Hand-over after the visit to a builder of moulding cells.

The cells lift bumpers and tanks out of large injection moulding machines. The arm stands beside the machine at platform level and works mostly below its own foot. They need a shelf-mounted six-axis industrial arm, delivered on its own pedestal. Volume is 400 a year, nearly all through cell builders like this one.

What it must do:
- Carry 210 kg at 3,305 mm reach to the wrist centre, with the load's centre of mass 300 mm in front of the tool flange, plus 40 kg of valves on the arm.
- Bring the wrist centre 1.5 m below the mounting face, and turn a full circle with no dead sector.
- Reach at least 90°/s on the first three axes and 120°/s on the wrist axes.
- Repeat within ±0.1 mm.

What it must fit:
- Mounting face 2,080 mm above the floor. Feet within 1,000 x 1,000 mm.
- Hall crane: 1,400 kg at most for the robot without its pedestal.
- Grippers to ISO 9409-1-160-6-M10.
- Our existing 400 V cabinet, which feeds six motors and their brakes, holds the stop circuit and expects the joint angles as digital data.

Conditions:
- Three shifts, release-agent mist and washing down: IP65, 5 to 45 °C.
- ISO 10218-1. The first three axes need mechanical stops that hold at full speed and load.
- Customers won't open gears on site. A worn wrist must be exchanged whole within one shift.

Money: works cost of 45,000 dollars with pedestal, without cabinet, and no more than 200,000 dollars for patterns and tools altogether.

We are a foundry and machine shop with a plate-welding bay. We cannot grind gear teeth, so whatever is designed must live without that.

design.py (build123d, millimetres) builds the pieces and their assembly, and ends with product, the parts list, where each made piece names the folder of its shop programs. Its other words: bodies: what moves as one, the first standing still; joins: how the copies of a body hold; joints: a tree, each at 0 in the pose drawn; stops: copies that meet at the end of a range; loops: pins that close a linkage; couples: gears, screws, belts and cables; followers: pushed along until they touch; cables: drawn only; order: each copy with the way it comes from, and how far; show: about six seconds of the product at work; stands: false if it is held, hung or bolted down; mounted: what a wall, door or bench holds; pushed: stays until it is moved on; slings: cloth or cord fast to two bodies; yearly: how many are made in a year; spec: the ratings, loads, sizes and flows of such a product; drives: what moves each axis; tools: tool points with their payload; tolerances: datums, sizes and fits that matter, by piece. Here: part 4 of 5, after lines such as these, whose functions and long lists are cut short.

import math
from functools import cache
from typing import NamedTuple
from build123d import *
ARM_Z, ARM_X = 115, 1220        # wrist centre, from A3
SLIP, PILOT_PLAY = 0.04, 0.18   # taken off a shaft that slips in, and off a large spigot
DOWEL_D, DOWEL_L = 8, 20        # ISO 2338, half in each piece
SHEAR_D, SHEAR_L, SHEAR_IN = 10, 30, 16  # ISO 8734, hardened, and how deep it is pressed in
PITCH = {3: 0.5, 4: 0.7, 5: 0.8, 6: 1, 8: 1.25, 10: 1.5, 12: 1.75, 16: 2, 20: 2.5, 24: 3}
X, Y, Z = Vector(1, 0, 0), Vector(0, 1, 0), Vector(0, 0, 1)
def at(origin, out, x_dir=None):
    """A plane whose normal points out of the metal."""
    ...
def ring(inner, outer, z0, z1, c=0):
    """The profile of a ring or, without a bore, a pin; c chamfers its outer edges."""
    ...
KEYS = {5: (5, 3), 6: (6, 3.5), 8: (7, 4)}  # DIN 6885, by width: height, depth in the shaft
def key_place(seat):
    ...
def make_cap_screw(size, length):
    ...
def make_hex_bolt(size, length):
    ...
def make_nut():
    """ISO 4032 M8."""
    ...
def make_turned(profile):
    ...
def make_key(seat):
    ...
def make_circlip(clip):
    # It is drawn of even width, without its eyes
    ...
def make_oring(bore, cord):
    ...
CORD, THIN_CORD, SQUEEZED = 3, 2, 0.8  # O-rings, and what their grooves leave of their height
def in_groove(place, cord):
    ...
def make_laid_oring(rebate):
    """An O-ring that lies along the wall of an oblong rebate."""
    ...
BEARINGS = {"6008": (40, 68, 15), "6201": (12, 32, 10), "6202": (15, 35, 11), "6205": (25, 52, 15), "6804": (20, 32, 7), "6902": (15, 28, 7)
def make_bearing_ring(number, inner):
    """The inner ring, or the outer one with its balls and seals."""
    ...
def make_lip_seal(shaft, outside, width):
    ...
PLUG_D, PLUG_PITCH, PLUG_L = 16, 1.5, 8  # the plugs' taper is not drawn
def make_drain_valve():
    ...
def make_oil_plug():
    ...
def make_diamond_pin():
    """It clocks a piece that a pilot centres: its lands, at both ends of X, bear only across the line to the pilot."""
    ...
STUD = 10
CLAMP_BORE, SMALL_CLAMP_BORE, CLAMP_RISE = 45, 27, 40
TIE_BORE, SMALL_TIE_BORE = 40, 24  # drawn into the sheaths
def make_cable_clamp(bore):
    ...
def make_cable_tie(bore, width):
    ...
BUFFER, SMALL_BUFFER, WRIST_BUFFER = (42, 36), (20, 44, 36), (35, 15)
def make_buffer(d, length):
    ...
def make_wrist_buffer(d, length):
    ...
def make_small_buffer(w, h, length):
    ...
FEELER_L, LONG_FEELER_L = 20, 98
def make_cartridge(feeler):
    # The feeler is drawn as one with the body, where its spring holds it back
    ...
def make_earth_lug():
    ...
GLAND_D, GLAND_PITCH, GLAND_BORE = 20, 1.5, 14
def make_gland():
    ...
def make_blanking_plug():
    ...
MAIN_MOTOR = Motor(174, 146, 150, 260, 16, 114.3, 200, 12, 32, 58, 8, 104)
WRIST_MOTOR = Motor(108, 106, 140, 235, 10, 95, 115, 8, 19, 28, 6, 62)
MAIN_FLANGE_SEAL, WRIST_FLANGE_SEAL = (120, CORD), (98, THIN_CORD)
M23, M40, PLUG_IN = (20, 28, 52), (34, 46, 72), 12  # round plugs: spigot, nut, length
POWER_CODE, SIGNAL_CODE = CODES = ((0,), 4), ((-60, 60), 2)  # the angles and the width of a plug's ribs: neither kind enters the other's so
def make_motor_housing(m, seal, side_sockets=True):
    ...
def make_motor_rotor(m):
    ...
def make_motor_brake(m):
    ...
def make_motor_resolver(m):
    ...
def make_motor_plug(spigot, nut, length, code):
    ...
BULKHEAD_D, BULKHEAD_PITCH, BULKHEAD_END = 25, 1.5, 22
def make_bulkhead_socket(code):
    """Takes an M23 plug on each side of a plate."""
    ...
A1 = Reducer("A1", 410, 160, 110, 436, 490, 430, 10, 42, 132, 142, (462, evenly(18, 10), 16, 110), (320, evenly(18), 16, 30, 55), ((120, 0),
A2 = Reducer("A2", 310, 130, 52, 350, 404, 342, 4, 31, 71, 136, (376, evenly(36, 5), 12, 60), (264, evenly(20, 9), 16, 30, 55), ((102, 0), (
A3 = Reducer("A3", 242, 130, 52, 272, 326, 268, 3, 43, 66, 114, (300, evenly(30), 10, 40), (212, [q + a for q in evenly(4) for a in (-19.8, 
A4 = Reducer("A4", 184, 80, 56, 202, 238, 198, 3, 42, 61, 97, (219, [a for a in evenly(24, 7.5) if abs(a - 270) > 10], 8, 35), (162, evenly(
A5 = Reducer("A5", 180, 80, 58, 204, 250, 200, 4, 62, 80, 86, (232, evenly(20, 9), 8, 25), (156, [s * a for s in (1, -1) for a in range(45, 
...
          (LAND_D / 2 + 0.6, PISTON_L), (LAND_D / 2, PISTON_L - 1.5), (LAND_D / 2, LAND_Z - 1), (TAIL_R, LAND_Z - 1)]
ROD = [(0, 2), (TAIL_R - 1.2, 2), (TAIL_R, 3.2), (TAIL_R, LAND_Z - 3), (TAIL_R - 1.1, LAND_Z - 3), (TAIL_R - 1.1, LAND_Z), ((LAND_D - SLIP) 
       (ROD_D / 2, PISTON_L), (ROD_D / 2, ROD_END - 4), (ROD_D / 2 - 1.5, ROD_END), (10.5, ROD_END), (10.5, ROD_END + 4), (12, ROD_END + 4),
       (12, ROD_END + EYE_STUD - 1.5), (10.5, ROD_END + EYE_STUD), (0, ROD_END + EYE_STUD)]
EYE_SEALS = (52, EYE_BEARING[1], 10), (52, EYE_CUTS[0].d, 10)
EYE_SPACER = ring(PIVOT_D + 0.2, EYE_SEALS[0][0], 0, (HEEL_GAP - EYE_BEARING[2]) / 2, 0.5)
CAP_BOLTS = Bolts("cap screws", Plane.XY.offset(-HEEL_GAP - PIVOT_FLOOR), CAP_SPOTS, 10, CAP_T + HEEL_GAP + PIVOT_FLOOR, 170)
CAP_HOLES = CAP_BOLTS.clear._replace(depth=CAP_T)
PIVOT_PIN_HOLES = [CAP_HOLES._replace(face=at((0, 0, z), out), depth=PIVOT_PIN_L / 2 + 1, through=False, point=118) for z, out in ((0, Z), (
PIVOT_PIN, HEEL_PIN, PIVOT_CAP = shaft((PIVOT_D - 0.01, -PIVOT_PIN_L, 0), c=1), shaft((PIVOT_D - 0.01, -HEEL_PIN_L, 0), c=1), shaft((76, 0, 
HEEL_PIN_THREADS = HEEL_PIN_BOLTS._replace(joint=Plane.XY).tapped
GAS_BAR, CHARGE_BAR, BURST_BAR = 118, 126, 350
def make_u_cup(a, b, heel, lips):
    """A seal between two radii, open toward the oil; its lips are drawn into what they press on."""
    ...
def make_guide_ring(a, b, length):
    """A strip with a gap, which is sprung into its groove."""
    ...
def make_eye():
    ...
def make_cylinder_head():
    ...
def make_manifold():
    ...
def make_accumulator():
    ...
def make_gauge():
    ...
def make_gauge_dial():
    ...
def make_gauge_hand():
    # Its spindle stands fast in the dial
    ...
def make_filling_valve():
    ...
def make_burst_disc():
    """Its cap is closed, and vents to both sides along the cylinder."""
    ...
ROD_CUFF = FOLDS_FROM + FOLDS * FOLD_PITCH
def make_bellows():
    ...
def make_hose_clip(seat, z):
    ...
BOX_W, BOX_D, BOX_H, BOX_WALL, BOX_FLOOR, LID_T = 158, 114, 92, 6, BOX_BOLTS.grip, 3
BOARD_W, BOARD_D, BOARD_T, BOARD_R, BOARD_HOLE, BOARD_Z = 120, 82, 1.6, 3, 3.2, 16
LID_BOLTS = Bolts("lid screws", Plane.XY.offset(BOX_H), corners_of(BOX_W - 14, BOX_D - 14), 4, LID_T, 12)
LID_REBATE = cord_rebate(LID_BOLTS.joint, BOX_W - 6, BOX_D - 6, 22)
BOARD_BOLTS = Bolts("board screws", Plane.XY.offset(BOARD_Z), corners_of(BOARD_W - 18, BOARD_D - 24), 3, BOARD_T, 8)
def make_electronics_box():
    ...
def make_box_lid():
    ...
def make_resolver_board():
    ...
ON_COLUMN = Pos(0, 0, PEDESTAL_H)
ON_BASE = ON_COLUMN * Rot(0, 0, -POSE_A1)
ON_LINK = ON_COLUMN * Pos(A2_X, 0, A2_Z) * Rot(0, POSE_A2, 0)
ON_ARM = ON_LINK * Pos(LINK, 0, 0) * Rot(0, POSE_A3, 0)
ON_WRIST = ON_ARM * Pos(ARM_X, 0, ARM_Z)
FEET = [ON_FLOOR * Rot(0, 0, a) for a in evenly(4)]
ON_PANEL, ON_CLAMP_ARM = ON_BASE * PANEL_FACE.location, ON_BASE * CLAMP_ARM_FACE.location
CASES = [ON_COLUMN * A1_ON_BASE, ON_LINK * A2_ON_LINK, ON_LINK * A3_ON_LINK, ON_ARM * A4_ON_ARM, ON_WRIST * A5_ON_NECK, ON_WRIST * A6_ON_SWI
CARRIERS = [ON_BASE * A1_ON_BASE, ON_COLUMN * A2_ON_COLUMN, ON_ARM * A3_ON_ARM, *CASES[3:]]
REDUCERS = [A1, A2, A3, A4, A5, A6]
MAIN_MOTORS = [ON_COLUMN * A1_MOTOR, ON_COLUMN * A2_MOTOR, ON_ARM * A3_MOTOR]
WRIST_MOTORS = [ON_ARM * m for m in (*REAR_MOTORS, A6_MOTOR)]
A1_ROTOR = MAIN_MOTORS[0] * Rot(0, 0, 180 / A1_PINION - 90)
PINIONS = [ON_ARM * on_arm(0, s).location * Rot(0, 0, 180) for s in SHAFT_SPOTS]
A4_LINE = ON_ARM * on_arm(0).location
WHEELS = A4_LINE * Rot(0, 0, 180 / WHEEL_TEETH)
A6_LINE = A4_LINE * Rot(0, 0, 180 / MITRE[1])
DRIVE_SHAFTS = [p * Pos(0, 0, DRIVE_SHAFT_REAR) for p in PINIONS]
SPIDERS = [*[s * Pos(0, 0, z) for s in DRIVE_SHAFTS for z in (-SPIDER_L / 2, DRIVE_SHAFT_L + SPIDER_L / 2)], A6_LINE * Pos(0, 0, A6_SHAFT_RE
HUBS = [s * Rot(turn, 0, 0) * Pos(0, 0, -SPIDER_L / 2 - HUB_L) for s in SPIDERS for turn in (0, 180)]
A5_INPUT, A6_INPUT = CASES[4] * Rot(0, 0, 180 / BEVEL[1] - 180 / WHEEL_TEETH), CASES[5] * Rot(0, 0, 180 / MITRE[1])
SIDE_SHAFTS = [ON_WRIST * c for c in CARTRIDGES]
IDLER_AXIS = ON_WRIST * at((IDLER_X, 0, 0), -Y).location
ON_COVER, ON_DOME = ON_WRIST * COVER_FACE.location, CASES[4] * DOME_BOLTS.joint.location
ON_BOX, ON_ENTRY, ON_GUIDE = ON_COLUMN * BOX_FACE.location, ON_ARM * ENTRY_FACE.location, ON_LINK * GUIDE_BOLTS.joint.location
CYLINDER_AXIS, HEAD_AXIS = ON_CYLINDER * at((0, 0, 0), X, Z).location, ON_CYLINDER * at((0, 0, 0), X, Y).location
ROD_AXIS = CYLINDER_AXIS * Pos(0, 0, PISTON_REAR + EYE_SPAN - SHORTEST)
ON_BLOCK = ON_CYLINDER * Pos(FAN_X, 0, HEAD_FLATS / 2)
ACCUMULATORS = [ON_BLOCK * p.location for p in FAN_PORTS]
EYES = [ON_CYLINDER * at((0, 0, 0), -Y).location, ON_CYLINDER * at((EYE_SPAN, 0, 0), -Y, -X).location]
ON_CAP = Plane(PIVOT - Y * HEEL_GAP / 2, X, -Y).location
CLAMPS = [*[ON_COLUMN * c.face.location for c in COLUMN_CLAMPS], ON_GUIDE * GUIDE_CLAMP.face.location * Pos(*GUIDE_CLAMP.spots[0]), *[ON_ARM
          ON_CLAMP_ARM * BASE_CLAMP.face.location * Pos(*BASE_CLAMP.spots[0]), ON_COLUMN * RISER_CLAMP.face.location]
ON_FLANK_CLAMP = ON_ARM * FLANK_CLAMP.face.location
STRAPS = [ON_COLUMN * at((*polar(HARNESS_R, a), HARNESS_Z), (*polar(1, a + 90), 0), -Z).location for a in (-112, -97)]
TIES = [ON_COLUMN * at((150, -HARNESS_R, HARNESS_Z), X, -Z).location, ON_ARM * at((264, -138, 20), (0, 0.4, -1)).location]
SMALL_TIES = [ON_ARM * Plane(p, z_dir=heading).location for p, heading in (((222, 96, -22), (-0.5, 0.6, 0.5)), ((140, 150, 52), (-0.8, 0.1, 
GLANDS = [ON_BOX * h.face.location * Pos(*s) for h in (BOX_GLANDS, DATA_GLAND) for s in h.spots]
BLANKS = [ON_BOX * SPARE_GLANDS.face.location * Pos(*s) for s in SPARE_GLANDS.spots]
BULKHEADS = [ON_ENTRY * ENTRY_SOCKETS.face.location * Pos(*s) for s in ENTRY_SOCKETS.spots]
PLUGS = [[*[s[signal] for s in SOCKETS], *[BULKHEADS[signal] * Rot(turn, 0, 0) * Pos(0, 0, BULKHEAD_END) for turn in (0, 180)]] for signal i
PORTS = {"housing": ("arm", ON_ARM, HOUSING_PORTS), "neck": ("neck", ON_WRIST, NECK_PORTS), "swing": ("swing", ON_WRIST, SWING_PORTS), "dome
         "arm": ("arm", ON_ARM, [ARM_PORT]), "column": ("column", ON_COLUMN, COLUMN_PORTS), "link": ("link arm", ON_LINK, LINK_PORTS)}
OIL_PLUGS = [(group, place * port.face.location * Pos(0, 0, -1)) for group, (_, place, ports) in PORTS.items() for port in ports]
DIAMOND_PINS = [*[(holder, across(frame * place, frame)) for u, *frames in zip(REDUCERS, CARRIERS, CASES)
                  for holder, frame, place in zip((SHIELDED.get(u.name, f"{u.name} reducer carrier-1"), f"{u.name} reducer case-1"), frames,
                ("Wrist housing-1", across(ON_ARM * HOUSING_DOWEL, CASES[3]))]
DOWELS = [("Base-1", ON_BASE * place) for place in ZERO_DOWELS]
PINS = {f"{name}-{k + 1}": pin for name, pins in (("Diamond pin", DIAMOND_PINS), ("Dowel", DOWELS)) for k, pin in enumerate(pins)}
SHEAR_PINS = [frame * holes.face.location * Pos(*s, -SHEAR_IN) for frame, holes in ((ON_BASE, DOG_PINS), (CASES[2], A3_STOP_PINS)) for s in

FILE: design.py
EARTH_SCREWS = {"column": COLUMN_EARTH.placed(ON_COLUMN), "link arm": LINK_EARTH.placed(ON_LINK), "arm": ARM_EARTH.placed(ON_ARM), "frame": BASE_EARTH.placed(ON_BASE)}
A3_WASHER = ring(13, 24, 0, 2.5)  # under the heads that bear on aluminium
A3_SCREWS = A3.output_bolts.placed(CARRIERS[2])
ZEROS = [ON_COLUMN * A1_CARTRIDGE.face.location, ON_COLUMN * A2_CARTRIDGE.face.location, ON_WRIST * A4_CARTRIDGE.face.location, ON_WRIST * A5_CARTRIDGE.face.location]
A3_ZERO, ON_A3_STOP = ON_LINK * A3_CARTRIDGE.face.location, CASES[2] * A3_STOP_PLACE
BUFFERS, SMALL_BUFFERS = [ON_LINK * h.face.location for h in BUFFER_HOLES], [ON_A3_STOP * h.face.location for h in A3_BUFFER_HOLES]
WRIST_BUFFERS = [ON_WRIST * h.face.location for h in WRIST_BUFFER_HOLES]
ON_DOG_PAD, ON_ZERO_FOOT, ON_DRAIN = ON_BASE * DOG_FACE.location, ON_BASE * ZERO_FACE.location, ON_BASE * BASE_PORT.face.location
ON_DOGS = ON_DOG_PAD * Pos(0, 0, DOG_PLATE_T + DOG_GAP / 2)
DOGS = [ON_DOGS * Rot(0, 0, s * DOG_HALF) * at((DOG_R, 0, 0), Y * -s).location for s in (1, -1)]
LINERS = [CARRIERS[0] * Pos(0, 0, 4 + TUBE_FLANGE_T), CARRIERS[0] * Pos(0, 0, TUBE_END) * Rot(180, 0, 0)]

# Every set of cap screws, with the body that it rides on. Grade 12.9, tightened to torque with threadlocker
SCREWS = {
    "panel": ("frame", [PANEL_BOLTS.placed(ON_BASE)]),
    "sockets": ("frame", [socket_bolts(s).placed(ON_PANEL) for s in PANEL_SOCKETS]),
    "tube": ("frame", [TUBE_BOLTS.placed(CARRIERS[0])]),
    "stop": ("column", [STOP_BOLTS.placed(CASES[0])]),
    "dog plate": ("frame", [DOG_BOLTS.placed(ON_BASE)]),
    "zero foot": ("frame", [ZERO_BOLTS.placed(ON_BASE)]),
    "A3 stop": ("link arm", [A3_STOP_BOLTS.placed(CASES[2])]),
    **{f"A{k + 1} case": (body, [REDUCERS[k].case_bolts.without({0: STOP_SCREWS, 2: A3_STOP_SCREWS}.get(k, ())).placed(CASES[k])]) for k, body in enumerate(("column", "link arm", "link arm", "arm", "swing", "swing"))},
    **{f"A{k + 1} output": (body, [REDUCERS[k].output_bolts.placed(CARRIERS[k])]) for k, body in enumerate(("frame", "column", "arm", "neck", "neck", "flange"))},
    **{f"A{k + 1} motor": (body, [MAIN_MOTOR.bolts(MAIN_MOTORS[k])]) for k, body in enumerate(("column", "column", "arm"))},
    **{f"A{k + 4} motor": ("arm", [WRIST_MOTOR.bolts(WRIST_MOTORS[k])]) for k in range(3)},
    "box": ("column", [BOX_BOLTS.placed(ON_COLUMN)]),
    "board": ("column", [BOARD_BOLTS.placed(ON_BOX)]),
    "lid": ("column", [LID_BOLTS.placed(ON_BOX)]),
    "heel": ("link arm", [HEEL_BOLTS.placed(ON_LINK), HEEL_PIN_BOLTS.placed(ON_LINK)]),
    "guide": ("link arm", [GUIDE_BOLTS.placed(ON_LINK)]),
    "entry": ("arm", [ENTRY_BOLTS.placed(ON_ARM)]),
    "wrist": ("arm", [HOUSING_BOLTS.placed(ON_ARM)]),
    **{f"hub {k + 1}": (f"A{4 + k // 4} rotor", [HUB_BOLT.placed(hub)]) for k, hub in enumerate(HUBS)},
    **{f"{body} earth": (body, [screw]) for body, screw in EARTH_SCREWS.items()},
    "sleeves": ("swing", [SLEEVE_BOLTS.placed(s) for s in SIDE_SHAFTS]),
    **{f"{body} end": (body, [END_BOLT.placed(s)]) for body, s in zip(("cross shaft", "front shaft"), SIDE_SHAFTS)},
    "cover": ("swing", [COVER_BOLTS.placed(ON_WRIST)]),
    "dome": ("swing", [DOME_BOLTS.placed(CASES[4])]),
    "block": ("cylinder", [BLOCK_BOLTS.placed(ON_BLOCK)]),
}
SCREWS["A3 output"] = "arm", [A3_SCREWS._replace(grip=A3_SCREWS.grip + A3_WASHER[-1][1])]
SCREWS["A4 case"] = "arm", [A4_BOLTS.placed(ON_ARM)]
PAINTED = ("A1 case", "stop", "wrist", "A2 case", "A2 output", "A3 case", "A4 case", "A4 output", "A5 case", "A5 output", "A6 case", "cover", "dome")  # painted over with the robot


def screw_name(group):
    bolts = SCREWS[group][1][0]
    return f"{'Painted screw' if group in PAINTED else 'Screw'} M{bolts.size}x{bolts.length}"


def screw_heads(name):
    return [(group, head) for group, (_, sets) in SCREWS.items() if screw_name(group) == name for bolts in sets for head in bolts.heads]


def screws(size, length, painted=False):
    return [head * make_cap_screw(size, length) for _, head in screw_heads(f"{'Painted screw' if painted else 'Screw'} M{size}x{length}")]


def copies(part, places):
    return [place * part for place in places]


def up(place, *heights):
    return [place * Pos(0, 0, z) for z in heights]


def race_places(k):
    return up(CASES[k], *REDUCERS[k].races[1])


def seal_place(k):
    return CASES[k] * Pos(0, 0, -REDUCERS[k].gap) * Rot(180, 0, 0)


def oring_place(k):
    return CASES[k] * Pos(0, 0, REDUCERS[k].oring[2])


def face_seal(k):
    spot, bore = FACE_SEALS[REDUCERS[k].name]
    return in_groove(CARRIERS[k] * Pos(*spot), CORD) * make_oring(bore, CORD)


BEARING_PLACES = {
    "6205": [p for pinion in PINIONS for p in up(pinion, PINION_BEARING_X, PINION_SHOULDER - 15)],
    "6008": up(A4_LINE, TUBE_REAR, NECK_BEARING_X),
    "6804": up(A4_LINE, TUBE_REAR),
    "6902": up(A4_LINE, TUBE_FRONT),
    "6910": up(SIDE_SHAFTS[0], -NECK_SIDE - NECK_SEAL[2] - 12),
    "6202": [p for s in SIDE_SHAFTS for p in up(s, MITRE_BACK, SLEEVE_TOP - 11)],
    "6201": up(IDLER_AXIS, IDLER_Y, IDLER_END - IDLER_W),
    "NUP2208": up(EYES[0], -EYE_BEARING[2] / 2),
    "22208": up(EYES[1], -EYE_BEARING[2] / 2),
}


def bearing_rings(number, inner):
    return copies(make_bearing_ring(number, inner), BEARING_PLACES[number])


MITRES = [A6_LINE * Pos(0, 0, ARM_X), *[s * Rot(180, 0, 0) for s in SIDE_SHAFTS], A6_INPUT * Pos(0, 0, FRONT_X - A6_X) * Rot(180, 0, 0)]
BEVELS = [WHEELS * Pos(0, 0, ARM_X), A5_INPUT * Pos(0, 0, A5_Y)]
KEYS_5 = [A6_LINE * key_place(A6_SHAFT_KEYS[1]), *[s * key_place(k) for s in SIDE_SHAFTS for k in CROSS_KEYS], A6_INPUT * key_place(A6_INPUT_KEY)]
KEYS_8 = [*[WHEELS * key_place(k) for k in TUBE_KEYS], A5_INPUT * key_place(A5_INPUT_KEY)]
KEYS_6 = [*[p * key_place(PINION_KEY) for p in PINIONS], A6_LINE * key_place(A6_SHAFT_KEYS[0]), *[s * key_place(k) for s in DRIVE_SHAFTS for k in DRIVE_SHAFT_KEYS]]

if __name__ == "__main__":
    assembly = Compound(children=[
        *copies(make_pedestal_foot(), FEET),  # Pedestal foot
        *copies(make_pedestal_shell(), [f * Rot(0, 0, 45) * Pos(0, 0, FOOT_T) for f in FEET[::2]]),  # Pedestal shell
        ON_BASE * make_pedestal_top(),  # Pedestal top-1
        *copies(make_turned(ring(17, 30, 0, 3)), [f * Pos(*s, FOOT_T) for f in FEET for s in ANCHORS]),  # Washer M16
        *copies(make_cap_screw(16, FOOT_T + 3), [f * Pos(*s, FOOT_T + 3) for f in FEET for s in ANCHORS]),  # Anchor
        ON_BASE * Pos(*BASE_PINS[0]) * make_locating_pin(),  # Locating pin-1
        ON_BASE * Pos(*BASE_PINS[1]) * make_locating_pin(sword=True),  # Sword pin-1
        ON_BASE * make_base(),  # Base-1
        *copies(make_turned(ring(25, 44, 0, BASE_WASHER)), [ON_BASE * Pos(*s, BASE_T) for s in BASE_BOLTS.spots]),  # Washer M24
        *copies(make_hex_bolt(24, BASE_BOLTS.length), BASE_BOLTS.placed(ON_BASE).heads),  # Base bolt
        ON_PANEL * make_connector_panel(),  # Connector panel-1
        ON_CLAMP_ARM * make_clamp_arm(),  # Clamp arm-1
        ON_DRAIN * make_drain_valve(),  # Drain valve-1
        ON_PANEL * make_socket(POWER_SOCKET),  # Power socket-1
        ON_PANEL * make_socket(DATA_SOCKET),  # Data socket-1
        ON_PANEL * Pos(*EARTH_SPOT, PANEL_T) * make_cap_screw(8, 16),  # Earth screw-1
        ON_PANEL * Pos(*EARTH_SPOT) * Rot(180, 0, 0) * make_nut(),  # Earth nut-1
        *copies(make_earth_lug(), [s.joint.location for s in EARTH_SCREWS.values()]),  # Earth lug
        CARRIERS[0] * Pos(0, 0, -1) * make_oring(105, CORD),  # Tube O-ring-1
        CARRIERS[0] * make_shaft(CABLE_TUBE, [TUBE_BOLTS.clear]),  # Cable tube-1
        *copies(make_turned(TUBE_LINER), LINERS),  # Tube liner
        ON_COLUMN * Pos(0, 0, GEAR_ROOM_Z + 2) * make_lip_seal(*TUBE_SEAL),  # Tube seal-1
        ON_COLUMN * make_column(),  # Rotating column-1
        CASES[0] * make_a1_stop(),  # A1 stop-1
        *copies(make_trailing_dog(), DOGS),  # Trailing dog
        ON_DOGS * make_crash_element(),  # Crash element-1
        *copies(make_dog_plate(), up(ON_DOG_PAD, 0, DOG_PLATE_T + DOG_GAP)),  # Dog plate
        *copies(make_turned(DOG_SPACER), [ON_DOG_PAD * Pos(*s, DOG_PLATE_T) for s in DOG_BOLTS.spots]),  # Dog spacer
        *copies(make_turned(ring(0, SHEAR_D, 0, SHEAR_L, 0.8)), SHEAR_PINS),  # Shear pin
        ON_ZERO_FOOT * make_zero_foot(),  # Zero foot-1
        ON_DOG_PAD * at((0, BRACKET_T / 2, BRACKET_T), -Y).location * make_zero_bracket(),  # Zero bracket-1
        ON_LINK * make_link_arm(),  # Link arm-1
        *copies(make_buffer(*BUFFER), BUFFERS),  # Buffer
        ON_A3_STOP * make_a3_stop(),  # A3 stop-1
        *copies(make_small_buffer(*SMALL_BUFFER), SMALL_BUFFERS),  # Small buffer
        ON_GUIDE * make_cable_guide(),  # Cable guide-1
        ON_ARM * make_arm(),  # Arm-1
        *copies(make_turned(GUARD_TUBE), [p * Pos(0, 0, GUARD_REAR) for p in PINIONS]),  # Guard tube
        ON_ENTRY * make_entry_plate(),  # Entry plate-1
        in_groove(ON_ENTRY, THIN_CORD) * make_laid_oring(ENTRY_REBATE),  # Entry O-ring-1
        BULKHEADS[0] * make_bulkhead_socket(POWER_CODE),  # Bulkhead socket-1
        BULKHEADS[1] * make_bulkhead_socket(SIGNAL_CODE),  # Resolver socket-1
        ON_ARM * make_wrist_housing(),  # Wrist housing-1
        ON_WRIST * make_neck(),  # Neck-1
        ON_WRIST * make_swing_housing(),  # Swing housing-1
        *copies(make_wrist_buffer(*WRIST_BUFFER), WRIST_BUFFERS),  # Wrist buffer
        ON_COVER * make_side_cover(),  # Side cover-1
        ON_DOME * make_dome_cover(),  # Dome cover-1
        CARRIERS[5] * make_shaft(TOOL_FLANGE, FLANGE_CUTS + FLANGE_JIG),  # Tool flange-1
        CASES[0] * make_reducer_case(A1),  # A1 reducer case-1
        CARRIERS[0] * make_a1_carrier(),  # A1 reducer carrier-1
        CASES[0] * make_a1_centre_gear(),  # A1 centre gear-1
        A1_ROTOR * make_input_gear(A1_MOTOR_Z - A1_GEAR_Z + 1, A1_PINION),  # A1 input gear-1
        CASES[1] * make_reducer_case(A2),  # A2 reducer case-1
        CARRIERS[1] * make_reducer_carrier(A2),  # A2 reducer carrier-1
        CASES[2] * make_reducer_case(A3, A3_STOP_PINS),  # A3 reducer case-1
        CARRIERS[2] * make_reducer_carrier(A3),  # A3 reducer carrier-1
        MAIN_MOTORS[1] * make_input_gear(A2.output[3] + A2.length + 4),  # A2 input gear-1
        MAIN_MOTORS[2] * make_input_gear(A3.output[3] + A3.length - 6),  # A3 input gear-1
        CASES[3] * make_reducer_case(A4),  # A4 reducer case-1
        CARRIERS[3] * make_reducer_carrier(A4),  # A4 reducer carrier-1
        WHEELS * Pos(0, 0, A4_X) * make_a4_input(),  # A4 reducer input-1
        CASES[4] * make_reducer_case(A5, DOME_BOLTS.tapped, *A5_WEEP_HOLES),  # A5 reducer case-1
        CARRIERS[4] * make_carrier_for_input(A5, -60, -50),  # A5 reducer carrier-1
        A5_INPUT * make_a5_input(),  # A5 reducer input-1
        CASES[5] * make_reducer_case(A6),  # A6 reducer case-1
        CARRIERS[5] * make_carrier_for_input(A6, -50, -42),  # A6 reducer carrier-1
        A6_INPUT * make_a6_input(),  # A6 reducer input-1
        *copies(make_main_bearing(A1), race_places(0)),  # A1 main bearing
        seal_place(0) * make_lip_seal(*A1.seal),  # A1 lip seal-1
        oring_place(0) * make_oring(*A1.oring[:2]),  # A1 O-ring-1
        *copies(make_main_bearing(A2), race_places(1)),  # A2 main bearing
        seal_place(1) * make_lip_seal(*A2.seal),  # A2 lip seal-1
        oring_place(1) * make_oring(*A2.oring[:2]),  # A2 O-ring-1
        *copies(make_main_bearing(A3), race_places(2)),  # A3 main bearing
        seal_place(2) * make_lip_seal(*A3.seal),  # A3 lip seal-1
        oring_place(2) * make_oring(*A3.oring[:2]),  # A3 O-ring-1
        *copies(make_main_bearing(A4), race_places(3)),  # A4 main bearing
        seal_place(3) * make_lip_seal(*A4.seal),  # A4 lip seal-1
        oring_place(3) * make_oring(*A4.oring[:2]),  # A4 O-ring-1
        *copies(make_main_bearing(A5), race_places(4)),  # A5 main bearing
        seal_place(4) * make_lip_seal(*A5.seal),  # A5 lip seal-1
        oring_place(4) * make_oring(*A5.oring[:2]),  # A5 O-ring-1
        *copies(make_main_bearing(A6), race_places(5)),  # A6 main bearing
        seal_place(5) * make_lip_seal(*A6.seal),  # A6 lip seal-1
        oring_place(5) * make_oring(*A6.oring[:2]),  # A6 O-ring-1
        face_seal(0),  # A1 face O-ring-1
        face_seal(1),  # A2 face O-ring-1
        face_seal(2),  # A3 face O-ring-1
        face_seal(3),  # A4 face O-ring-1
        face_seal(4),  # A5 face O-ring-1
        CASES[4] * Pos(0, 0, DOME_SEAL_Z) * make_oring(196.4, THIN_CORD),  # Dome O-ring-1
        *copies(make_oring(*MAIN_FLANGE_SEAL), [in_groove(m, CORD) for m in MAIN_MOTORS]),  # Main motor O-ring
        *copies(make_oring(*WRIST_FLANGE_SEAL), [in_groove(m, THIN_CORD) for m in WRIST_MOTORS]),  # Wrist motor O-ring
        *copies(make_oring(46.4, THIN_CORD), [s * Pos(0, 0, SLEEVE_SEAL_Z) for s in SIDE_SHAFTS]),  # Sleeve O-ring
        *copies(make_lip_seal(*PINION_SEAL), [p * Pos(0, 0, ARM_FRONT) for p in PINIONS]),  # Pinion seal
        SIDE_SHAFTS[0] * Pos(0, 0, -NECK_SIDE) * Rot(180, 0, 0) * make_lip_seal(*NECK_SEAL),  # Neck seal-1
        in_groove(ON_WRIST * COVER_REBATE.face.location, THIN_CORD) * make_laid_oring(COVER_REBATE),  # Cover O-ring-1
        in_groove(ON_BOX * LID_REBATE.face.location, THIN_CORD) * make_laid_oring(LID_REBATE),  # Lid O-ring-1
        *copies(make_turned(A3_WASHER), A3_SCREWS.heads),  # Washer M12
        *copies(make_turned(ring(0, DOWEL_D, 0, DOWEL_L, 0.8)), [place * Pos(0, 0, -DOWEL_L / 2) for _, place in DOWELS]),  # Dowel
        *copies(make_diamond_pin(), [place for _, place in DIAMOND_PINS]),  # Diamond pin
        *copies(make_motor_housing(MAIN_MOTOR, MAIN_FLANGE_SEAL), MAIN_MOTORS),  # Main motor stator
        *copies(make_motor_rotor(MAIN_MOTOR), [A1_ROTOR, *MAIN_MOTORS[1:]]),  # Main motor rotor
        *copies(make_motor_brake(MAIN_MOTOR), MAIN_MOTORS),  # Main motor brake
        *copies(make_motor_resolver(MAIN_MOTOR), MAIN_MOTORS),  # Main motor resolver
        *copies(make_motor_housing(WRIST_MOTOR, WRIST_FLANGE_SEAL), WRIST_MOTORS[:2]),  # Wrist motor stator
        WRIST_MOTORS[2] * make_motor_housing(WRIST_MOTOR, WRIST_FLANGE_SEAL, side_sockets=False),  # A6 motor stator-1
        *copies(make_motor_rotor(WRIST_MOTOR), [*WRIST_MOTORS[:2], A6_LINE * Pos(0, 0, ARM_FRONT)]),  # Wrist motor rotor
        *copies(make_motor_brake(WRIST_MOTOR), WRIST_MOTORS),  # Wrist motor brake
        *copies(make_motor_resolver(WRIST_MOTOR), WRIST_MOTORS),  # Wrist motor resolver
        *copies(make_motor_plug(*M40, POWER_CODE), PLUGS[0][:3]),  # Main power plug
        *copies(make_motor_plug(*M23, POWER_CODE), PLUGS[0][3:]),  # Motor plug
        *copies(make_motor_plug(*M23, SIGNAL_CODE), PLUGS[1]),  # Resolver plug
        *copies(make_shaft(DRIVE_SHAFT, DRIVE_SHAFT_KEYS), DRIVE_SHAFTS),  # Drive shaft
        *copies(make_coupling_hub(), HUBS),  # Coupling hub
        *copies(make_spider(), SPIDERS),  # Coupling spider
        PINIONS[0] * make_pinion_shaft(A4_GEAR_X),  # A4 pinion-1
        PINIONS[1] * make_pinion_shaft(A5_GEAR_X),  # A5 pinion-1
        *copies(make_turned(PINION_SPACER), [p * Pos(0, 0, PINION_BEARING_X + 15) for p in PINIONS]),  # Pinion spacer
        *copies(make_circlip(PINION_CLIP), [p * Pos(0, 0, PINION_BEARING_X - PINION_CLIP.thickness) for p in PINIONS]),  # Pinion circlip
        *copies(make_circlip(HOUSING_CLIP), [p * Pos(0, 0, PINION_BEARING_X - HOUSING_CLIP.thickness) for p in PINIONS]),  # Housing circlip
        A4_LINE * Pos(0, 0, ARM_X - BEVEL_BACK) * make_circlip(NECK_CLIP),  # Neck circlip-1
        WHEELS * Pos(0, 0, A4_GEAR_X) * make_gear(*A4_WHEEL),  # A4 wheel-1
        WHEELS * Pos(0, 0, A5_GEAR_X) * make_gear(*A5_WHEEL),  # A5 wheel-1

        WHEELS * make_shaft(A5_TUBE, TUBE_KEYS),  # A5 shaft-1
        WHEELS * make_turned(WHEEL_RING),  # Support ring-1
        A6_LINE * make_shaft(A6_SHAFT, A6_SHAFT_KEYS),  # A6 shaft-1
        *copies(make_bevel(*BEVEL), BEVELS),  # Bevel gear
        *copies(make_bevel(*MITRE), MITRES),  # Mitre gear
        *copies(make_turned(LARGE_SHIM), [b * Pos(0, 0, -BEVEL_BACK) for b in BEVELS]),  # Large shim
        *copies(make_turned(SMALL_SHIM), [m * Pos(0, 0, -MITRE_BACK) for m in MITRES]),  # Small shim
        ON_WRIST * at((NECK_FRONT, 0, 0), X).location * make_turned([(0, 0), (NECK_BORE / 2, 0), (NECK_BORE / 2, -8), (NECK_BORE / 2 - 3, -8), (NECK_BORE / 2 - 3, -2), (0, -2)]),  # Sealing cap-1
        *copies(make_shaft(BEARING_SLEEVE, [SLEEVE_BOLTS.clear]), SIDE_SHAFTS),  # Bearing sleeve
        *copies(make_shaft(CROSS_SHAFT, CROSS_CUTS), SIDE_SHAFTS),  # Cross shaft
        *copies(make_gear(*SIDE_GEAR), [s * Pos(0, 0, SIDE_GEAR_Y) for s in SIDE_SHAFTS]),  # Side gear
        *copies(make_turned(SIDE_SPACER), [s * Pos(0, 0, SLEEVE_TOP) for s in SIDE_SHAFTS]),  # Gear spacer
        *copies(make_turned(END_WASHER), [s * Pos(0, 0, SIDE_GEAR_Y + SIDE_W) for s in SIDE_SHAFTS]),  # End washer
        IDLER_AXIS * make_turned(IDLER_PIN),  # Idler pin-1
        IDLER_AXIS * Pos(0, 0, IDLER_Y) * make_gear(*IDLER),  # Idler-1
        *copies(make_key(PINION_KEY), KEYS_6),  # Key 6
        *copies(make_key(TUBE_KEYS[0]), KEYS_8),  # Key 8
        *copies(make_key(CROSS_KEYS[0]), KEYS_5),  # Key 5
        *bearing_rings("6008", True),  # Bearing 6008 inner
        *bearing_rings("6008", False),  # Bearing 6008 outer
        *bearing_rings("6201", True),  # Bearing 6201 inner
        *bearing_rings("6201", False),  # Bearing 6201 outer
        *bearing_rings("6202", True),  # Bearing 6202 inner
        *bearing_rings("6202", False),  # Bearing 6202 outer
        *bearing_rings("6205", True),  # Bearing 6205 inner
        *bearing_rings("6205", False),  # Bearing 6205 outer
        *bearing_rings("6804", True),  # Bearing 6804 inner
        *bearing_rings("6804", False),  # Bearing 6804 outer
        *bearing_rings("6902", True),  # Bearing 6902 inner
        *bearing_rings("6902", False),  # Bearing 6902 outer
        *bearing_rings("6910", True),  # Bearing 6910 inner
        *bearing_rings("6910", False),  # Bearing 6910 outer
        *bearing_rings("22208", True),  # Bearing 22208 inner
        *bearing_rings("22208", False),  # Bearing 22208 outer
        *bearing_rings("NUP2208", True),  # Bearing NUP2208 inner
        *bearing_rings("NUP2208", False),  # Bearing NUP2208 outer
        *copies(make_eye(), EYES),  # Eye
        *copies(make_lip_seal(*EYE_SEALS[0]), [e * Rot(180, 0, 0) * Pos(0, 0, -EYE_W / 2) for e in EYES]),  # Outer eye seal
        *copies(make_lip_seal(*EYE_SEALS[1]), [e * Pos(0, 0, -EYE_W / 2) for e in EYES]),  # Inner eye seal
        CYLINDER_AXIS * make_turned(BOTTOM),  # Cylinder bottom-1
        CYLINDER_AXIS * make_shaft(BARREL, [BREATHER]),  # Cylinder barrel-1
        HEAD_AXIS * make_cylinder_head(),  # Cylinder head-1
        ROD_AXIS * make_turned(PISTON),  # Piston-1
        ROD_AXIS * make_turned(ROD),  # Piston rod-1
        ROD_AXIS * make_u_cup(PISTON_SEAL[0], BORE / 2, PISTON_SEAL[1], PISTON_SEAL[2] - 0.7),  # Piston seal-1
        *copies(make_guide_ring(PISTON_RINGS[0][0], (BORE - SLIP) / 2, PISTON_RINGS[0][2] - PISTON_RINGS[0][1]), up(ROD_AXIS, *[z for _, z, _ in PISTON_RINGS])),  # Piston guide ring
        ROD_AXIS * Pos(0, 0, sum(LAND_SEAL[1:]) / 2) * make_oring(21.4, THIN_CORD),  # Piston O-ring-1
        CYLINDER_AXIS * make_u_cup(ROD_D / 2, ROD_SEAL[0], ROD_SEAL[2], ROD_SEAL[1] + 0.7),  # Rod seal-1
        CYLINDER_AXIS * make_u_cup(ROD_D / 2, WIPER[0], WIPER[1], WIPER[2]),  # Wiper-1
        CYLINDER_AXIS * Pos(0, 0, ROD_RING[1]) * make_guide_ring((ROD_D + SLIP) / 2, ROD_RING[0], ROD_RING[2] - ROD_RING[1]),  # Rod guide ring-1
        CYLINDER_AXIS * Pos(0, 0, BARREL_SEAL_Z) * make_oring(66, CORD),  # Barrel seal-1
        ON_BLOCK * Pos(0, 0, 1.15) * make_oring(13, CORD),  # Manifold seal-1
        CYLINDER_AXIS * make_bellows(),  # Bellows-1
        CYLINDER_AXIS * make_hose_clip(NOSE_D, HEAD_FRONT),  # Hose clip-1
        CYLINDER_AXIS * make_hose_clip(ROD_D, ROD_CUFF),  # Rod clip-1
        CYLINDER_AXIS * BREATHER.face.location * make_turned([(0, -BREATHER_STUD), (5, -BREATHER_STUD), (5, 0), (8, 0), (8, 16), (6, 16), (6, 26), (0, 26)]),  # Breather-1
        ON_BLOCK * make_manifold(),  # Manifold-1
        *copies(make_accumulator(), ACCUMULATORS),  # Accumulator
        ON_BLOCK * GAUGE_PORT.location * make_gauge(),  # Gauge-1
        ON_BLOCK * GAUGE_PORT.location * make_gauge_dial(),  # Gauge dial-1
        ON_BLOCK * GAUGE_PORT.location * make_gauge_hand(),  # Gauge hand-1
        ON_BLOCK * VALVE_PORT.location * make_filling_valve(),  # Filling valve-1
        ON_BLOCK * BURST_PORT.location * make_burst_disc(),  # Burst disc-1
        *copies(make_turned([(0, 10), (6, 10), (6, 0), (10, 0), (10, 14, 3), (0, 14)]), [ON_BLOCK * VALVE_PORT.location * Pos(0, -24, 48), CYLINDER_AXIS * BREATHER.face.location * Pos(0, 0, 16)]),  # Dust cap
        *copies(make_turned(EYE_SPACER), [p for e in EYES for p in up(e, -HEEL_GAP / 2, EYE_BEARING[2] / 2)]),  # Eye spacer
        ON_CAP * make_shaft(PIVOT_PIN, PIVOT_PIN_HOLES),  # Pivot pin-1
        ON_CAP * make_shaft(PIVOT_CAP, [CAP_HOLES]),  # Pivot cap-1
        *copies(make_hex_bolt(10, CAP_BOLTS.length), CAP_BOLTS.placed(ON_CAP).heads),  # Cap bolt
        ON_LINK * HEEL_SEAT.location * make_shaft(HEEL_PIN, [HEEL_PIN_THREADS]),  # Heel pin-1
        ON_LINK * HEEL_SEAT.location * make_heel_plate(),  # Heel plate-1
        ON_BOX * make_electronics_box(),  # Electronics box-1
        ON_BOX * Pos(0, 0, BOARD_Z) * make_resolver_board(),  # Resolver board-1
        ON_BOX * Pos(0, 0, BOX_H) * make_box_lid(),  # Box lid-1
        *copies(make_gland(), GLANDS),  # Cable gland
        *copies(make_blanking_plug(), BLANKS),  # Blanking plug
        *copies(make_cable_clamp(CLAMP_BORE), CLAMPS),  # Cable clamp
        ON_FLANK_CLAMP * make_cable_clamp(SMALL_CLAMP_BORE),  # Small cable clamp-1
        *copies(make_cable_tie(TIE_BORE, 20), STRAPS),  # Cable strap
        *copies(make_cable_tie(TIE_BORE, 5), TIES),  # Cable tie
        *copies(make_cable_tie(SMALL_TIE_BORE, 5), SMALL_TIES),  # Small cable tie
        *copies(make_oil_plug(), [place for _, place in OIL_PLUGS]),  # Oil plug
        *copies(make_cartridge(FEELER_L), ZEROS),  # Zero cartridge
        A3_ZERO * make_cartridge(LONG_FEELER_L),  # Long zero cartridge-1
        *screws(3, 8),  # Screw M3x8
        *screws(4, 10),  # Screw M4x10
        *screws(4, 12),  # Screw M4x12
        *screws(5, 14),  # Screw M5x14
        *screws(6, 8),  # Screw M6x8
        *screws(6, 16),  # Screw M6x16
        *screws(6, 20),  # Screw M6x20
        *screws(8, 20),  # Screw M8x20
        *screws(8, 25),  # Screw M8x25
        *screws(8, 100),  # Screw M8x100
        *screws(10, 25),  # Screw M10x25
        *screws(10, 60),  # Screw M10x60
        *screws(12, 35),  # Screw M12x35
        *screws(12, 50),  # Screw M12x50
        *screws(16, 55),  # Screw M16x55
        *screws(16, 120),  # Screw M16x120
        *screws(4, 20, painted=True),  # Painted screw M4x20
        *screws(5, 12, painted=True),  # Painted screw M5x12
        *screws(6, 30, painted=True),  # Painted screw M6x30
        *screws(8, 25, painted=True),  # Painted screw M8x25
        *screws(8, 35, painted=True),  # Painted screw M8x35
        *screws(8, 200, painted=True),  # Painted screw M8x200
        *screws(10, 35, painted=True),  # Painted screw M10x35
        *screws(10, 40, painted=True),  # Painted screw M10x40
        *screws(12, 60, painted=True),  # Painted screw M12x60
        *screws(16, 55, painted=True),  # Painted screw M16x55
        *screws(16, 110, painted=True),  # Painted screw M16x110
        *screws(16, 130, painted=True),  # Painted screw M16x130
    ])


# ---------------------------------------------------------------- The product
ORANGE, BLACK, GREY = "#f2661b paint", "black paint", "#474a4e paint"
IRON, ALLOY, MILD, STRUCTURAL, WEAR_STEEL, SHAFT_STEEL = "ductile iron", "aluminium A356", "mild steel S235", "structural steel S355", "wear steel 450 HB", "alloy steel 42CrMo4"


def made(name, material, finish, *threads):
    return {name: {"folder": name.lower().replace(" ", "_"), "material": material, "finish": finish, **({"threads": list(threads)} if threads else {})}}


def bought(name, what, finish="steel", grams=0, threads=(), material="steel", **more):
    return {name: {"bought": what, "finish": finish, "material": material, **({"grams": grams} if grams else {}), **({"threads": list(threads)} if threads else {}), **more}}


def thread(d, pitch, z0, z1, male=True):
    return {"male": male, "d": d, "pitch": pitch, "from": [0, 0, z0], "to": [0, 0, z1]}


def many(name, *numbers):
    """Copies by their numbers; one number counts them from 1."""
    return [f"{name}-{k}" for k in (range(1, numbers[0] + 1) if len(numbers) == 1 else numbers)]


def screw_copies(group):
    name = screw_name(group)
    return [f"{name}-{k + 1}" for k, (g, _) in enumerate(screw_heads(name)) if g == group]


def point(place, *p):
    return list((place * Pos(*p)).position) if p else list(place.position)


def way(place, direction=Z):
    return list((place * Pos(direction)).position - place.position)


# Ratio of each reducer, ratio of the gears before it, kilograms, rated and peak N m at the joint, degrees a second
GEARING = [(38, A1_TEETH / A1_PINION, 125, 5000, 12500, 90), (236, 1, 102, 7000, 17500, 101), (201, 1, 54, 4900, 12250, 110),
           (57, WHEEL_TEETH / PINION_TEETH, 20, 1600, 3500, 140), (57, WHEEL_TEETH / PINION_TEETH, 20, 1600, 3500, 140), (109, 1, 9, 900, 2200, 219)]
MAIN_SERVO = "AC servo motor 400 V 7.5 kW, 36 N m stall, 108 N m peak, 4000 rpm, with 24 V brake, resolver and thermistor"
WRIST_SERVO = "AC servo motor 400 V 3 kW, 12 N m stall, 30 N m peak, 4500 rpm, with 24 V brake, resolver and thermistor"
COUPLING = "backlash-free jaw coupling 42 x 50, 21 N m rated, 42 N m peak, keyed clamp hubs of bore 19"
INPUTS = ["A1 input gear", "A2 input gear", "A3 input gear", "A4 reducer input", "A5 reducer input", "A6 reducer input"]


def reducer_pieces(k):
    u, a, (ratio, _, kg, rated, _, _) = REDUCERS[k], f"A{k + 1}", GEARING[k]
    what = f"cycloidal reducer {u.flange} mm, {ratio}:1, {rated} N m, with main bearings"
    case_threads = DOME_BOLTS.tapped.threads if k == 4 else ()
    return {**bought(f"{a} reducer case", what, ORANGE, 220 * kg, case_threads),
            **bought(f"{a} reducer carrier", what, "steel", 670 * kg, u.output_bolts.tapped.threads + (TUBE_BOLTS.tapped.threads if k == 0 else [])),
            **bought(INPUTS[k], what), **bought(f"{a} main bearing", what, "steel", 20 * kg),
            **bought(f"{a} lip seal", what, "black rubber", material="rubber FKM"), **bought(f"{a} O-ring", what, "black rubber", material="rubber NBR"),
            **(bought(f"{a} face O-ring", what, "black rubber", material="rubber NBR") if a in FACE_SEALS else {}),
            **(bought("A1 centre gear", what, "steel", 8500) if k == 0 else {})}


def case_side(k):
    return [f"A{k + 1} reducer case-1", *many(f"A{k + 1} main bearing", 2), f"A{k + 1} lip seal-1", f"A{k + 1} O-ring-1"]


def dowels(*holders):
    return [name for name, (holder, _) in PINS.items() if holder in holders]


def oil_plugs(group):
    return [f"Oil plug-{k + 1}" for k, (g, _) in enumerate(OIL_PLUGS) if g == group]


def reducer(k):
    return [*case_side(k), f"A{k + 1} reducer carrier-1", f"{INPUTS[k]}-1", *([f"A{k + 1} face O-ring-1"] if k < 5 else []), *(["A1 centre gear-1"] if k == 0 else [])]


def stator(k):
    kind, n = ("Main", k + 1) if k < 3 else ("Wrist", k - 2)
    return ["A6 motor stator-1" if k == 5 else f"{kind} motor stator-{n}", f"{kind} motor brake-{n}", f"{kind} motor resolver-{n}", f"{kind} motor O-ring-{n}"]


def rotor(k):
    return f"Main motor rotor-{k + 1}" if k < 3 else f"Wrist motor rotor-{k - 2}"


def plugs(k):
    """The power and the resolver plug at a motor or, from 6, at the entry plate."""
    return [f"Main power plug-{k + 1}" if k < 3 else f"Motor plug-{k - 2}", f"Resolver plug-{k + 1}"]


def inner(number, *ks):
    return [f"Bearing {number} inner-{k}" for k in ks]


def outer(number, *ks):
    return [f"Bearing {number} outer-{k}" for k in ks]


def bearing(number, k):
    return inner(number, k) + outer(number, k)


FEED_THROUGHS = ["Bulkhead socket-1", "Resolver socket-1"]
STUD_THREAD, GAUGE_THREAD = [thread(8, PITCH[8], 0, -STUD)], [thread(10, 1, 0, -8)]
PIECES = {
    **made("Pedestal foot", MILD, GREY), **made("Pedestal shell", MILD, GREY), **made("Pedestal top", MILD, GREY),
    **made("Base", IRON, BLACK), **made("Connector panel", MILD, BLACK), **made("Clamp arm", MILD, BLACK), **made("Cable tube", IRON, "cast iron"),
    **made("Rotating column", IRON, ORANGE), **made("A1 stop", WEAR_STEEL, ORANGE), **made("Link arm", IRON, ORANGE), **made("Cable guide", MILD, BLACK),
    **made("Trailing dog", WEAR_STEEL, "blackened steel"), **made("Dog plate", STRUCTURAL, BLACK), **made("Dog spacer", "steel C45", "blackened steel"),
    **made("Zero bracket", MILD, BLACK), **made("Zero foot", MILD, BLACK), **made("A3 stop", STRUCTURAL, "blackened steel"), **made("Guard tube", "aluminium 6063-T6", "aluminium"),
    **made("Arm", ALLOY, ORANGE), **made("Entry plate", "stainless steel 304", "stainless steel"), **made("Wrist housing", ALLOY, ORANGE),
    **made("Neck", IRON, ORANGE), **made("Swing housing", IRON, ORANGE), **made("Side cover", ALLOY, ORANGE), **made("Dome cover", ALLOY, ORANGE),
    **made("Tool flange", SHAFT_STEEL, "blackened steel"), **made("Drive shaft", "steel C45", "steel"), **made("Gear spacer", "steel C45", "steel"), **made("End washer", "steel C45", "steel"),
    **{k: v for name in ("A4 pinion", "A5 pinion", "A4 wheel", "A5 wheel", "Side gear", "Idler") for k, v in made(name, SHAFT_STEEL, "steel").items()},
    **{k: v for name in ("A5 shaft", "A6 shaft", "Cross shaft", "Idler pin", "Pivot pin", "Heel pin") for k, v in made(name, SHAFT_STEEL, "steel").items()},
    **made("Pinion spacer", "steel C45", "steel"), **made("Bearing sleeve", "steel C45", "steel"), **made("Eye spacer", "steel C45", "blackened steel"),
    **made("Eye", STRUCTURAL, BLACK, *EYE_CUTS[2].threads),
    **made("Cylinder bottom", STRUCTURAL, BLACK, thread(24, 2, EYE_NECK - EYE_STUD, EYE_NECK - 4)),
    **made("Cylinder barrel", STRUCTURAL, BLACK, thread(*BARREL_THREAD, HEAD_REAR + 4, 525)),
    **made("Cylinder head", "steel C45", BLACK, thread(*BARREL_THREAD, HEAD_REAR, 526, False)),
    **made("Piston", "steel C45", "steel", thread(*PISTON_THREAD, 0, LAND_Z - 1, False)),
    **made("Piston rod", SHAFT_STEEL, "chrome", thread(*PISTON_THREAD, 2, LAND_Z - 3), thread(24, 2, ROD_END + 4, ROD_END + EYE_STUD)),
    **made("Manifold", "steel C45", BLACK), **made("Pivot cap", "steel C45", BLACK), **made("Heel plate", MILD, BLACK),
    **made("Electronics box", ALLOY, BLACK), **made("Box lid", "aluminium 5052-H32", BLACK), **made("Resolver board", "FR4", "green"),
    **{k: v for axis in range(6) for k, v in reducer_pieces(axis).items()},
    **bought("Main motor stator", MAIN_SERVO, BLACK, 17000), **bought("Main motor rotor", MAIN_SERVO, "steel", 6800),
    **bought("Main motor brake", MAIN_SERVO, "steel", 2000), **bought("Main motor resolver", MAIN_SERVO, "copper", 300),
    **bought("Wrist motor stator", WRIST_SERVO, BLACK, 6000), **bought("A6 motor stator", WRIST_SERVO, BLACK, 6000), **bought("Wrist motor rotor", WRIST_SERVO, "steel", 2300),
    **bought("Wrist motor brake", WRIST_SERVO, "steel", 700), **bought("Wrist motor resolver", WRIST_SERVO, "copper", 150),
    **bought("Main motor O-ring", MAIN_SERVO, "black rubber", material="rubber NBR"), **bought("Wrist motor O-ring", WRIST_SERVO, "black rubber", material="rubber NBR"),
    **bought("Motor plug", "M23 power plug, 8 poles, power coding, IP67, 30 A 630 V", "nickel", 110, material="brass"), **bought("Main power plug", "M40 power plug, 8 poles, power coding, IP67, 70 A 630 V", "nickel", 320, material="brass"),
    **bought("Resolver plug", "M23 signal plug, 12 poles, signal coding, IP67, 7 A 160 V", "nickel", 110, material="brass"),
    **{k: v for name, kind in (("Bulkhead socket", "8 poles, power coding, IP67, 30 A 630 V"), ("Resolver socket", "12 poles, signal coding, IP67, 7 A 160 V"))
       for k, v in bought(name, f"M23 feed-through socket, {kind}, M25x1.5 with O-ring", "nickel", 90, [thread(BULKHEAD_D, BULKHEAD_PITCH, 0, -BULKHEAD_END)], "brass").items()},
    **bought("Coupling hub", COUPLING, "aluminium", 55, HUB_BOLT.tapped._replace(depth=10).threads, "aluminium"), **bought("Coupling spider", COUPLING, "green plastic", 10, material="TPU"),
    **bought("Bevel gear", "hardened and lapped mitre gear, module 3, 22 teeth, face 14, stepped bore 40 and 28", grams=480), **bought("Mitre gear", "hardened mitre gear, module 2, 22 teeth, bore 15", grams=90),
    **{f"Bearing {n} {side}": {"bought": f"BEARING {n}" if n in ("6201", "6202", "6804", "6902") else f"{ {'22208': 'spherical roller', 'NUP2208': 'cylindrical roller', '6205': 'C4 open ball'}.get(n, 'open ball')} bearing {n}, {b[0]} x {b[1]} x {b[2]}", "finish": "steel"}
       for n, b in BEARINGS.items() for side in ("inner", "outer")},
    **{k: v for s in (PINION_KEY, TUBE_KEYS[0], CROSS_KEYS[0]) for k, v in bought(f"Key {s.h}", f"parallel key DIN 6885 A {s.h}x{KEYS[s.h][0]}x{s.w}").items()},
    **bought("Sealing cap", "sealing cap VK 72 x 8", ORANGE, 40, material="rubber NBR"), **bought("Tube seal", "shaft seal 90 x 110 x 12", "black rubber", material="rubber NBR"),
    **{name: {"bought": f"ORING {bore}x{CORD}", "material": "rubber NBR"} for name, bore in (("Barrel seal", 66), ("Manifold seal", 13), ("Tube O-ring", 105))},
    **{k: v for name, bore in (("Dome O-ring", 195), ("Cover O-ring", 150), ("Lid O-ring", 150), ("Entry O-ring", 78), ("Sleeve O-ring", 46), ("Piston O-ring", 21)) for k, v in bought(name, f"O-ring of {bore} x {THIN_CORD}", "black rubber", material="rubber NBR").items()},
    **{k: v for name, size in (("Pinion seal", PINION_SEAL), ("Neck seal", NECK_SEAL), ("Outer eye seal", EYE_SEALS[0]), ("Inner eye seal", EYE_SEALS[1])) for k, v in bought(name, "shaft seal {} x {} x {}".format(*size), "black rubber", material="rubber FKM").items()},
    **{k: v for name, what in (("Piston seal", f"piston U-cup {BORE} x {BORE - 10} x 7.3, 400 bar"), ("Rod seal", "rod U-cup 28 x 36 x 6.3, 400 bar"), ("Wiper", "rod wiper 28 x 36 x 5"))
       for k, v in bought(name, f"polyurethane {what}", "blue plastic", material="TPU").items()},
    **{k: v for name, size in (("Piston guide ring", f"{BORE} x {BORE - 3} x 5.4"), ("Rod guide ring", "28 x 31 x 9.5")) for k, v in bought(name, f"bronze-filled PTFE guide band {size}", "brown plastic", material="PTFE", flexible=True).items()},
    **bought("Small shim", "pack of shim rings DIN 988 15 x 21 x 1"), **bought("Large shim", "pack of shim rings DIN 988 40 x 50 x 1"), **bought("Shear pin", f"hardened dowel pin ISO 8734 {SHEAR_D} x {SHEAR_L}"),
    **{k: v for name, din, clip in (("Pinion circlip", 471, PINION_CLIP), ("Housing circlip", 472, HOUSING_CLIP), ("Neck circlip", 472, NECK_CLIP))
       for k, v in bought(name, f"circlip DIN {din} {clip.d} x {clip.thickness}", "blackened steel", material="spring steel", flexible=True).items()},
    **bought("Support ring", "support ring DIN 988 40 x 50 x 2"), **bought("Tube liner", "cable bush 80 x 110 with rounded collar", "black plastic", material="PA6"),
    **bought("Locating pin", f"locating pin DIN 6321 B {PIN_D}"), **bought("Sword pin", f"flattened locating pin DIN 6321 C {PIN_D}"), **bought("Diamond pin", f"hardened diamond locating pin {DOWEL_D} x {DOWEL_L} with p6 shank"),

    **bought("Burst disc", f"burst disc plug M10x1 with side vents, {BURST_BAR} bar within 5%", "zinc steel", 30, GAUGE_THREAD), **bought("Earth lug", "crimp ring terminal M6, 10 mm2, with contact washer", "nickel", material="copper"),
    **bought("Bellows", "rod bellows of rubber-coated cloth 31 x 68, 145 to 560 long", "black rubber", material="rubber NBR"),
    **bought("Hose clip", "worm drive hose clip 50-70", "stainless steel"), **bought("Rod clip", "worm drive hose clip 25-40", "stainless steel"),
    **bought("Breather", f"breather filter M10x1, thread {BREATHER_STUD} long", "zinc steel", threads=[thread(BREATHER.d, BREATHER.pitch, 0, -BREATHER_STUD)]), **bought("Dust cap", "dust cap 20", "yellow plastic", material="PP"),
    **bought("Accumulator", f"diaphragm accumulator 0.95 l, {BURST_BAR} bar, nitrogen at {GAS_BAR} bar for a charge of {CHARGE_BAR}, M18x1.5 with face seal", BLACK, 3600, [thread(18, 1.5, 0, -12)]),
    **bought("Gauge", "damped pressure gauge 63, 400 bar", "stainless steel", 180, GAUGE_THREAD), **bought("Gauge dial", "damped pressure gauge 63, 400 bar", "white paint", 15),
    **bought("Gauge hand", "damped pressure gauge 63, 400 bar", BLACK), **bought("Filling valve", "elbow test coupling M10x1, 630 bar", "zinc steel", 110, GAUGE_THREAD),
    **bought("Buffer", "polyamide crush buffer 42 x 36 with M8 stud", "white plastic", 70, STUD_THREAD, "PA6"), **bought("Small buffer", "polyamide crush buffer 20 x 44 x 36 with M8 stud", "black plastic", 45, STUD_THREAD, "PA6"),
    **bought("Wrist buffer", "polyamide crush buffer {} x {} with M8 stud".format(*WRIST_BUFFER), "black plastic", 25, STUD_THREAD, "PA6"),
    **bought("Crash element", "aluminium honeycomb crash element of 40 MPa, 72 x 58, cut to a wedge", "aluminium", 280, material="aluminium"),
    **bought("Cable clamp", f"hinged cable clamp {CLAMP_BORE} with M8 stud", "zinc steel", 90, STUD_THREAD), **bought("Small cable clamp", f"hinged cable clamp {SMALL_CLAMP_BORE} with M8 stud", "zinc steel", 70, STUD_THREAD),
    **{k: v for name, what in (("Cable strap", "cable strap 20 x 200"), ("Cable tie", "cable tie 5 x 200"), ("Small cable tie", "cable tie 5 x 120")) for k, v in bought(name, what, "black plastic", material="PA6", flexible=True).items()},
    **bought("Zero cartridge", f"mastering cartridge M8 with cap and sprung feeler of {FEELER_L}", "steel", 35, STUD_THREAD),
    **bought("Long zero cartridge", f"mastering cartridge M8 with cap and sprung feeler of {LONG_FEELER_L}", "steel", 43, STUD_THREAD),
    **bought("Cable gland", "EMC cable gland M20x1.5, IP68", "nickel", 35, [thread(GLAND_D, GLAND_PITCH, 0, -7)], "brass"),
    **bought("Blanking plug", "blanking plug M20x1.5 with O-ring", "nickel", 25, [thread(GLAND_D, GLAND_PITCH, 0, -7)], "brass"),
    **bought("Drain valve", "drain valve M16x1.5 taper with cap, opened by its screw-on hose", "brass", 60, [thread(PLUG_D, PLUG_PITCH, 0, -10)], "brass"),
    **bought("Oil plug", "screw plug DIN 906 M16x1.5", ORANGE, 10, [thread(PLUG_D, PLUG_PITCH, 0, -PLUG_L)]),
    **bought("Anchor", "floor anchor M16 with socket head, drawn down to the floor", "zinc steel"),
    **bought("Power socket", "Han 24 B rear-mounted socket for six motors and brakes, 70 A 690 V, with gasket and potted back shell, IP67", "grey paint", 700, socket_threads(POWER_SOCKET).threads, "aluminium"),
    **bought("Data socket", "Han 6 B rear-mounted socket for data and 24 V, with gasket and potted back shell, IP67", "grey paint", 280, socket_threads(DATA_SOCKET).threads, "aluminium"),
    **{name: {"bought": what, "finish": "zinc steel"} for name, what in (("Washer M16", "ISO7089 M16"), ("Washer M24", "ISO7089 M24"), ("Washer M12", "ISO7089 M12"), ("Earth nut", "ISO4032 M8"), ("Base bolt", f"ISO4017 M24x{BASE_BOLTS.length}"), ("Cap bolt", f"ISO4017 M10x{CAP_BOLTS.length}"),
                                                                         ("Dowel", f"ISO2338 {DOWEL_D}x{DOWEL_L}"), ("Earth screw", "ISO4762 M8x16"))},
    **{screw_name(g): {"bought": f"ISO4762 M{sets[0].size}x{sets[0].length}", "finish": ORANGE if g in PAINTED else "zinc steel"} for g, (_, sets) in SCREWS.items()},
}

BODIES = {
    "frame": ["Base-1", "A1 reducer carrier-1"],
    "column": ["Rotating column-1", *case_side(0), "A1 stop-1", "Tube seal-1", *stator(0), *stator(1), *plugs(0), *plugs(1), "A2 reducer carrier-1", "Pivot pin-1", "Pivot cap-1", *many("Cap bolt", 2), *many("Eye spacer", 2), *inner("NUP2208", 1),
               "Electronics box-1", "Resolver board-1", "Box lid-1", *many("Cable gland", 7), *many("Blanking plug", 2), *many("Cable clamp", 1, 2, 3, 8), *many("Cable strap", 2), "Cable tie-1",
               *many("Zero cartridge", 2), "A2 face O-ring-1", "Lid O-ring-1", "Earth lug-1"],
    "link arm": ["Link arm-1", *case_side(1), *case_side(2), *many("Buffer", 2), "A3 stop-1", *many("Small buffer", 2), *many("Shear pin", 5, 6, 7, 8), "Cable guide-1", "Cable clamp-4", "Long zero cartridge-1", "Heel pin-1", "Heel plate-1", *many("Eye spacer", 3, 4),
                 *inner("22208", 1), "Earth lug-2"],
    "arm": ["Arm-1", "A3 reducer carrier-1", *[c for k in range(2, 6) for c in stator(k) + plugs(k)], "Entry plate-1", "Entry O-ring-1", *FEED_THROUGHS, *plugs(6), *plugs(7), *many("Cable clamp", 5, 6),
            "Small cable clamp-1", "Cable tie-2", *many("Small cable tie", 2), *many("Guard tube", 2), *many("Housing circlip", 2),
            "Wrist housing-1", *case_side(3), *outer("6205", 1, 2, 3, 4), *outer("6008", 1), "A3 face O-ring-1", *many("Pinion seal", 2), *many("Washer M12", 16), "Earth lug-3"],
    "neck": ["Neck-1", "A4 reducer carrier-1", "A5 reducer carrier-1", "Sealing cap-1", *outer("6008", 2), "Neck circlip-1", *outer("6910", 1), "Neck seal-1", "A4 face O-ring-1", "A5 face O-ring-1", "Zero cartridge-3"],
    "swing": ["Swing housing-1", *case_side(4), *case_side(5), "Side cover-1", "Dome cover-1", *many("Bearing sleeve", 2), *many("Sleeve O-ring", 2), *inner("6910", 1), *outer("6202", 1, 2, 3, 4), "Idler pin-1", *inner("6201", 1, 2),
              "Dome O-ring-1", "Cover O-ring-1", "Zero cartridge-4", *many("Wrist buffer", 2)],
    "flange": ["Tool flange-1", "A6 reducer carrier-1"],
    "dog": [*many("Trailing dog", 2), "Crash element-1"],
    "cylinder": ["Cylinder barrel-1", "Cylinder bottom-1", "Eye-1", *outer("NUP2208", 1), "Outer eye seal-1", "Inner eye seal-1", "Cylinder head-1", "Rod seal-1", "Rod guide ring-1", "Wiper-1", "Barrel seal-1", "Manifold seal-1",
                 "Bellows-1", "Hose clip-1", "Breather-1", "Manifold-1", *many("Accumulator", 3), "Gauge-1", "Gauge dial-1", "Gauge hand-1", "Filling valve-1", "Burst disc-1", *many("Dust cap", 2)],
    "rod": ["Piston rod-1", "Piston-1", "Piston seal-1", *many("Piston guide ring", 2), "Piston O-ring-1", "Rod clip-1", "Eye-2", *outer("22208", 1), "Outer eye seal-2", "Inner eye seal-2"],
    "A1 centre gear": ["A1 centre gear-1"],
    **{f"A{k + 1} rotor": [rotor(k), f"{INPUTS[k]}-1"] for k in range(3)},
    **{f"A{k + 4} rotor": [rotor(k + 3), f"Drive shaft-{k + 1}", *many("Coupling hub", *range(4 * k + 1, 4 * k + 5)), *many("Coupling spider", 2 * k + 1, 2 * k + 2), f"A{k + 4} pinion-1", f"Pinion spacer-{k + 1}",
                           f"Pinion circlip-{k + 1}", *many("Key 6", k + 1, 2 * k + 4, 2 * k + 5), *inner("6205", 2 * k + 1, 2 * k + 2)] for k in range(2)},
    "A4 input": ["A4 reducer input-1", "A4 wheel-1"],
    "A5 shaft": ["A5 shaft-1", "A5 wheel-1", "Support ring-1", "Bevel gear-1", "Large shim-1", *many("Key 8", 2), *inner("6008", 1, 2), *outer("6804", 1), *outer("6902", 1)],
    "A5 input": ["A5 reducer input-1", "Bevel gear-2", "Large shim-2", "Key 8-3"],
    "A6 rotor": [rotor(5), *many("Coupling hub", 9, 10), "Coupling spider-5", "A6 shaft-1", "Key 6-3", "Key 5-1", "Mitre gear-1", "Small shim-1", *inner("6804", 1), *inner("6902", 1)],
    **{name: [f"Cross shaft-{k}", f"Side gear-{k}", f"Gear spacer-{k}", f"End washer-{k}", f"Mitre gear-{k + 1}", f"Small shim-{k + 1}", *many("Key 5", 2 * k, 2 * k + 1), *inner("6202", 2 * k - 1, 2 * k)] for k, name in ((1, "cross shaft"), (2, "front shaft"))},
    "idler": ["Idler-1", *outer("6201", 1, 2)],
    "A6 input": ["A6 reducer input-1", "Mitre gear-4", "Small shim-4", "Key 5-6"],
}
for members in BODIES.values():
    members += dowels(*members)
for group, (body, _) in SCREWS.items():
    BODIES[body] += screw_copies(group)
for group, (body, *_) in PORTS.items():
    BODIES[body] += oil_plugs(group)
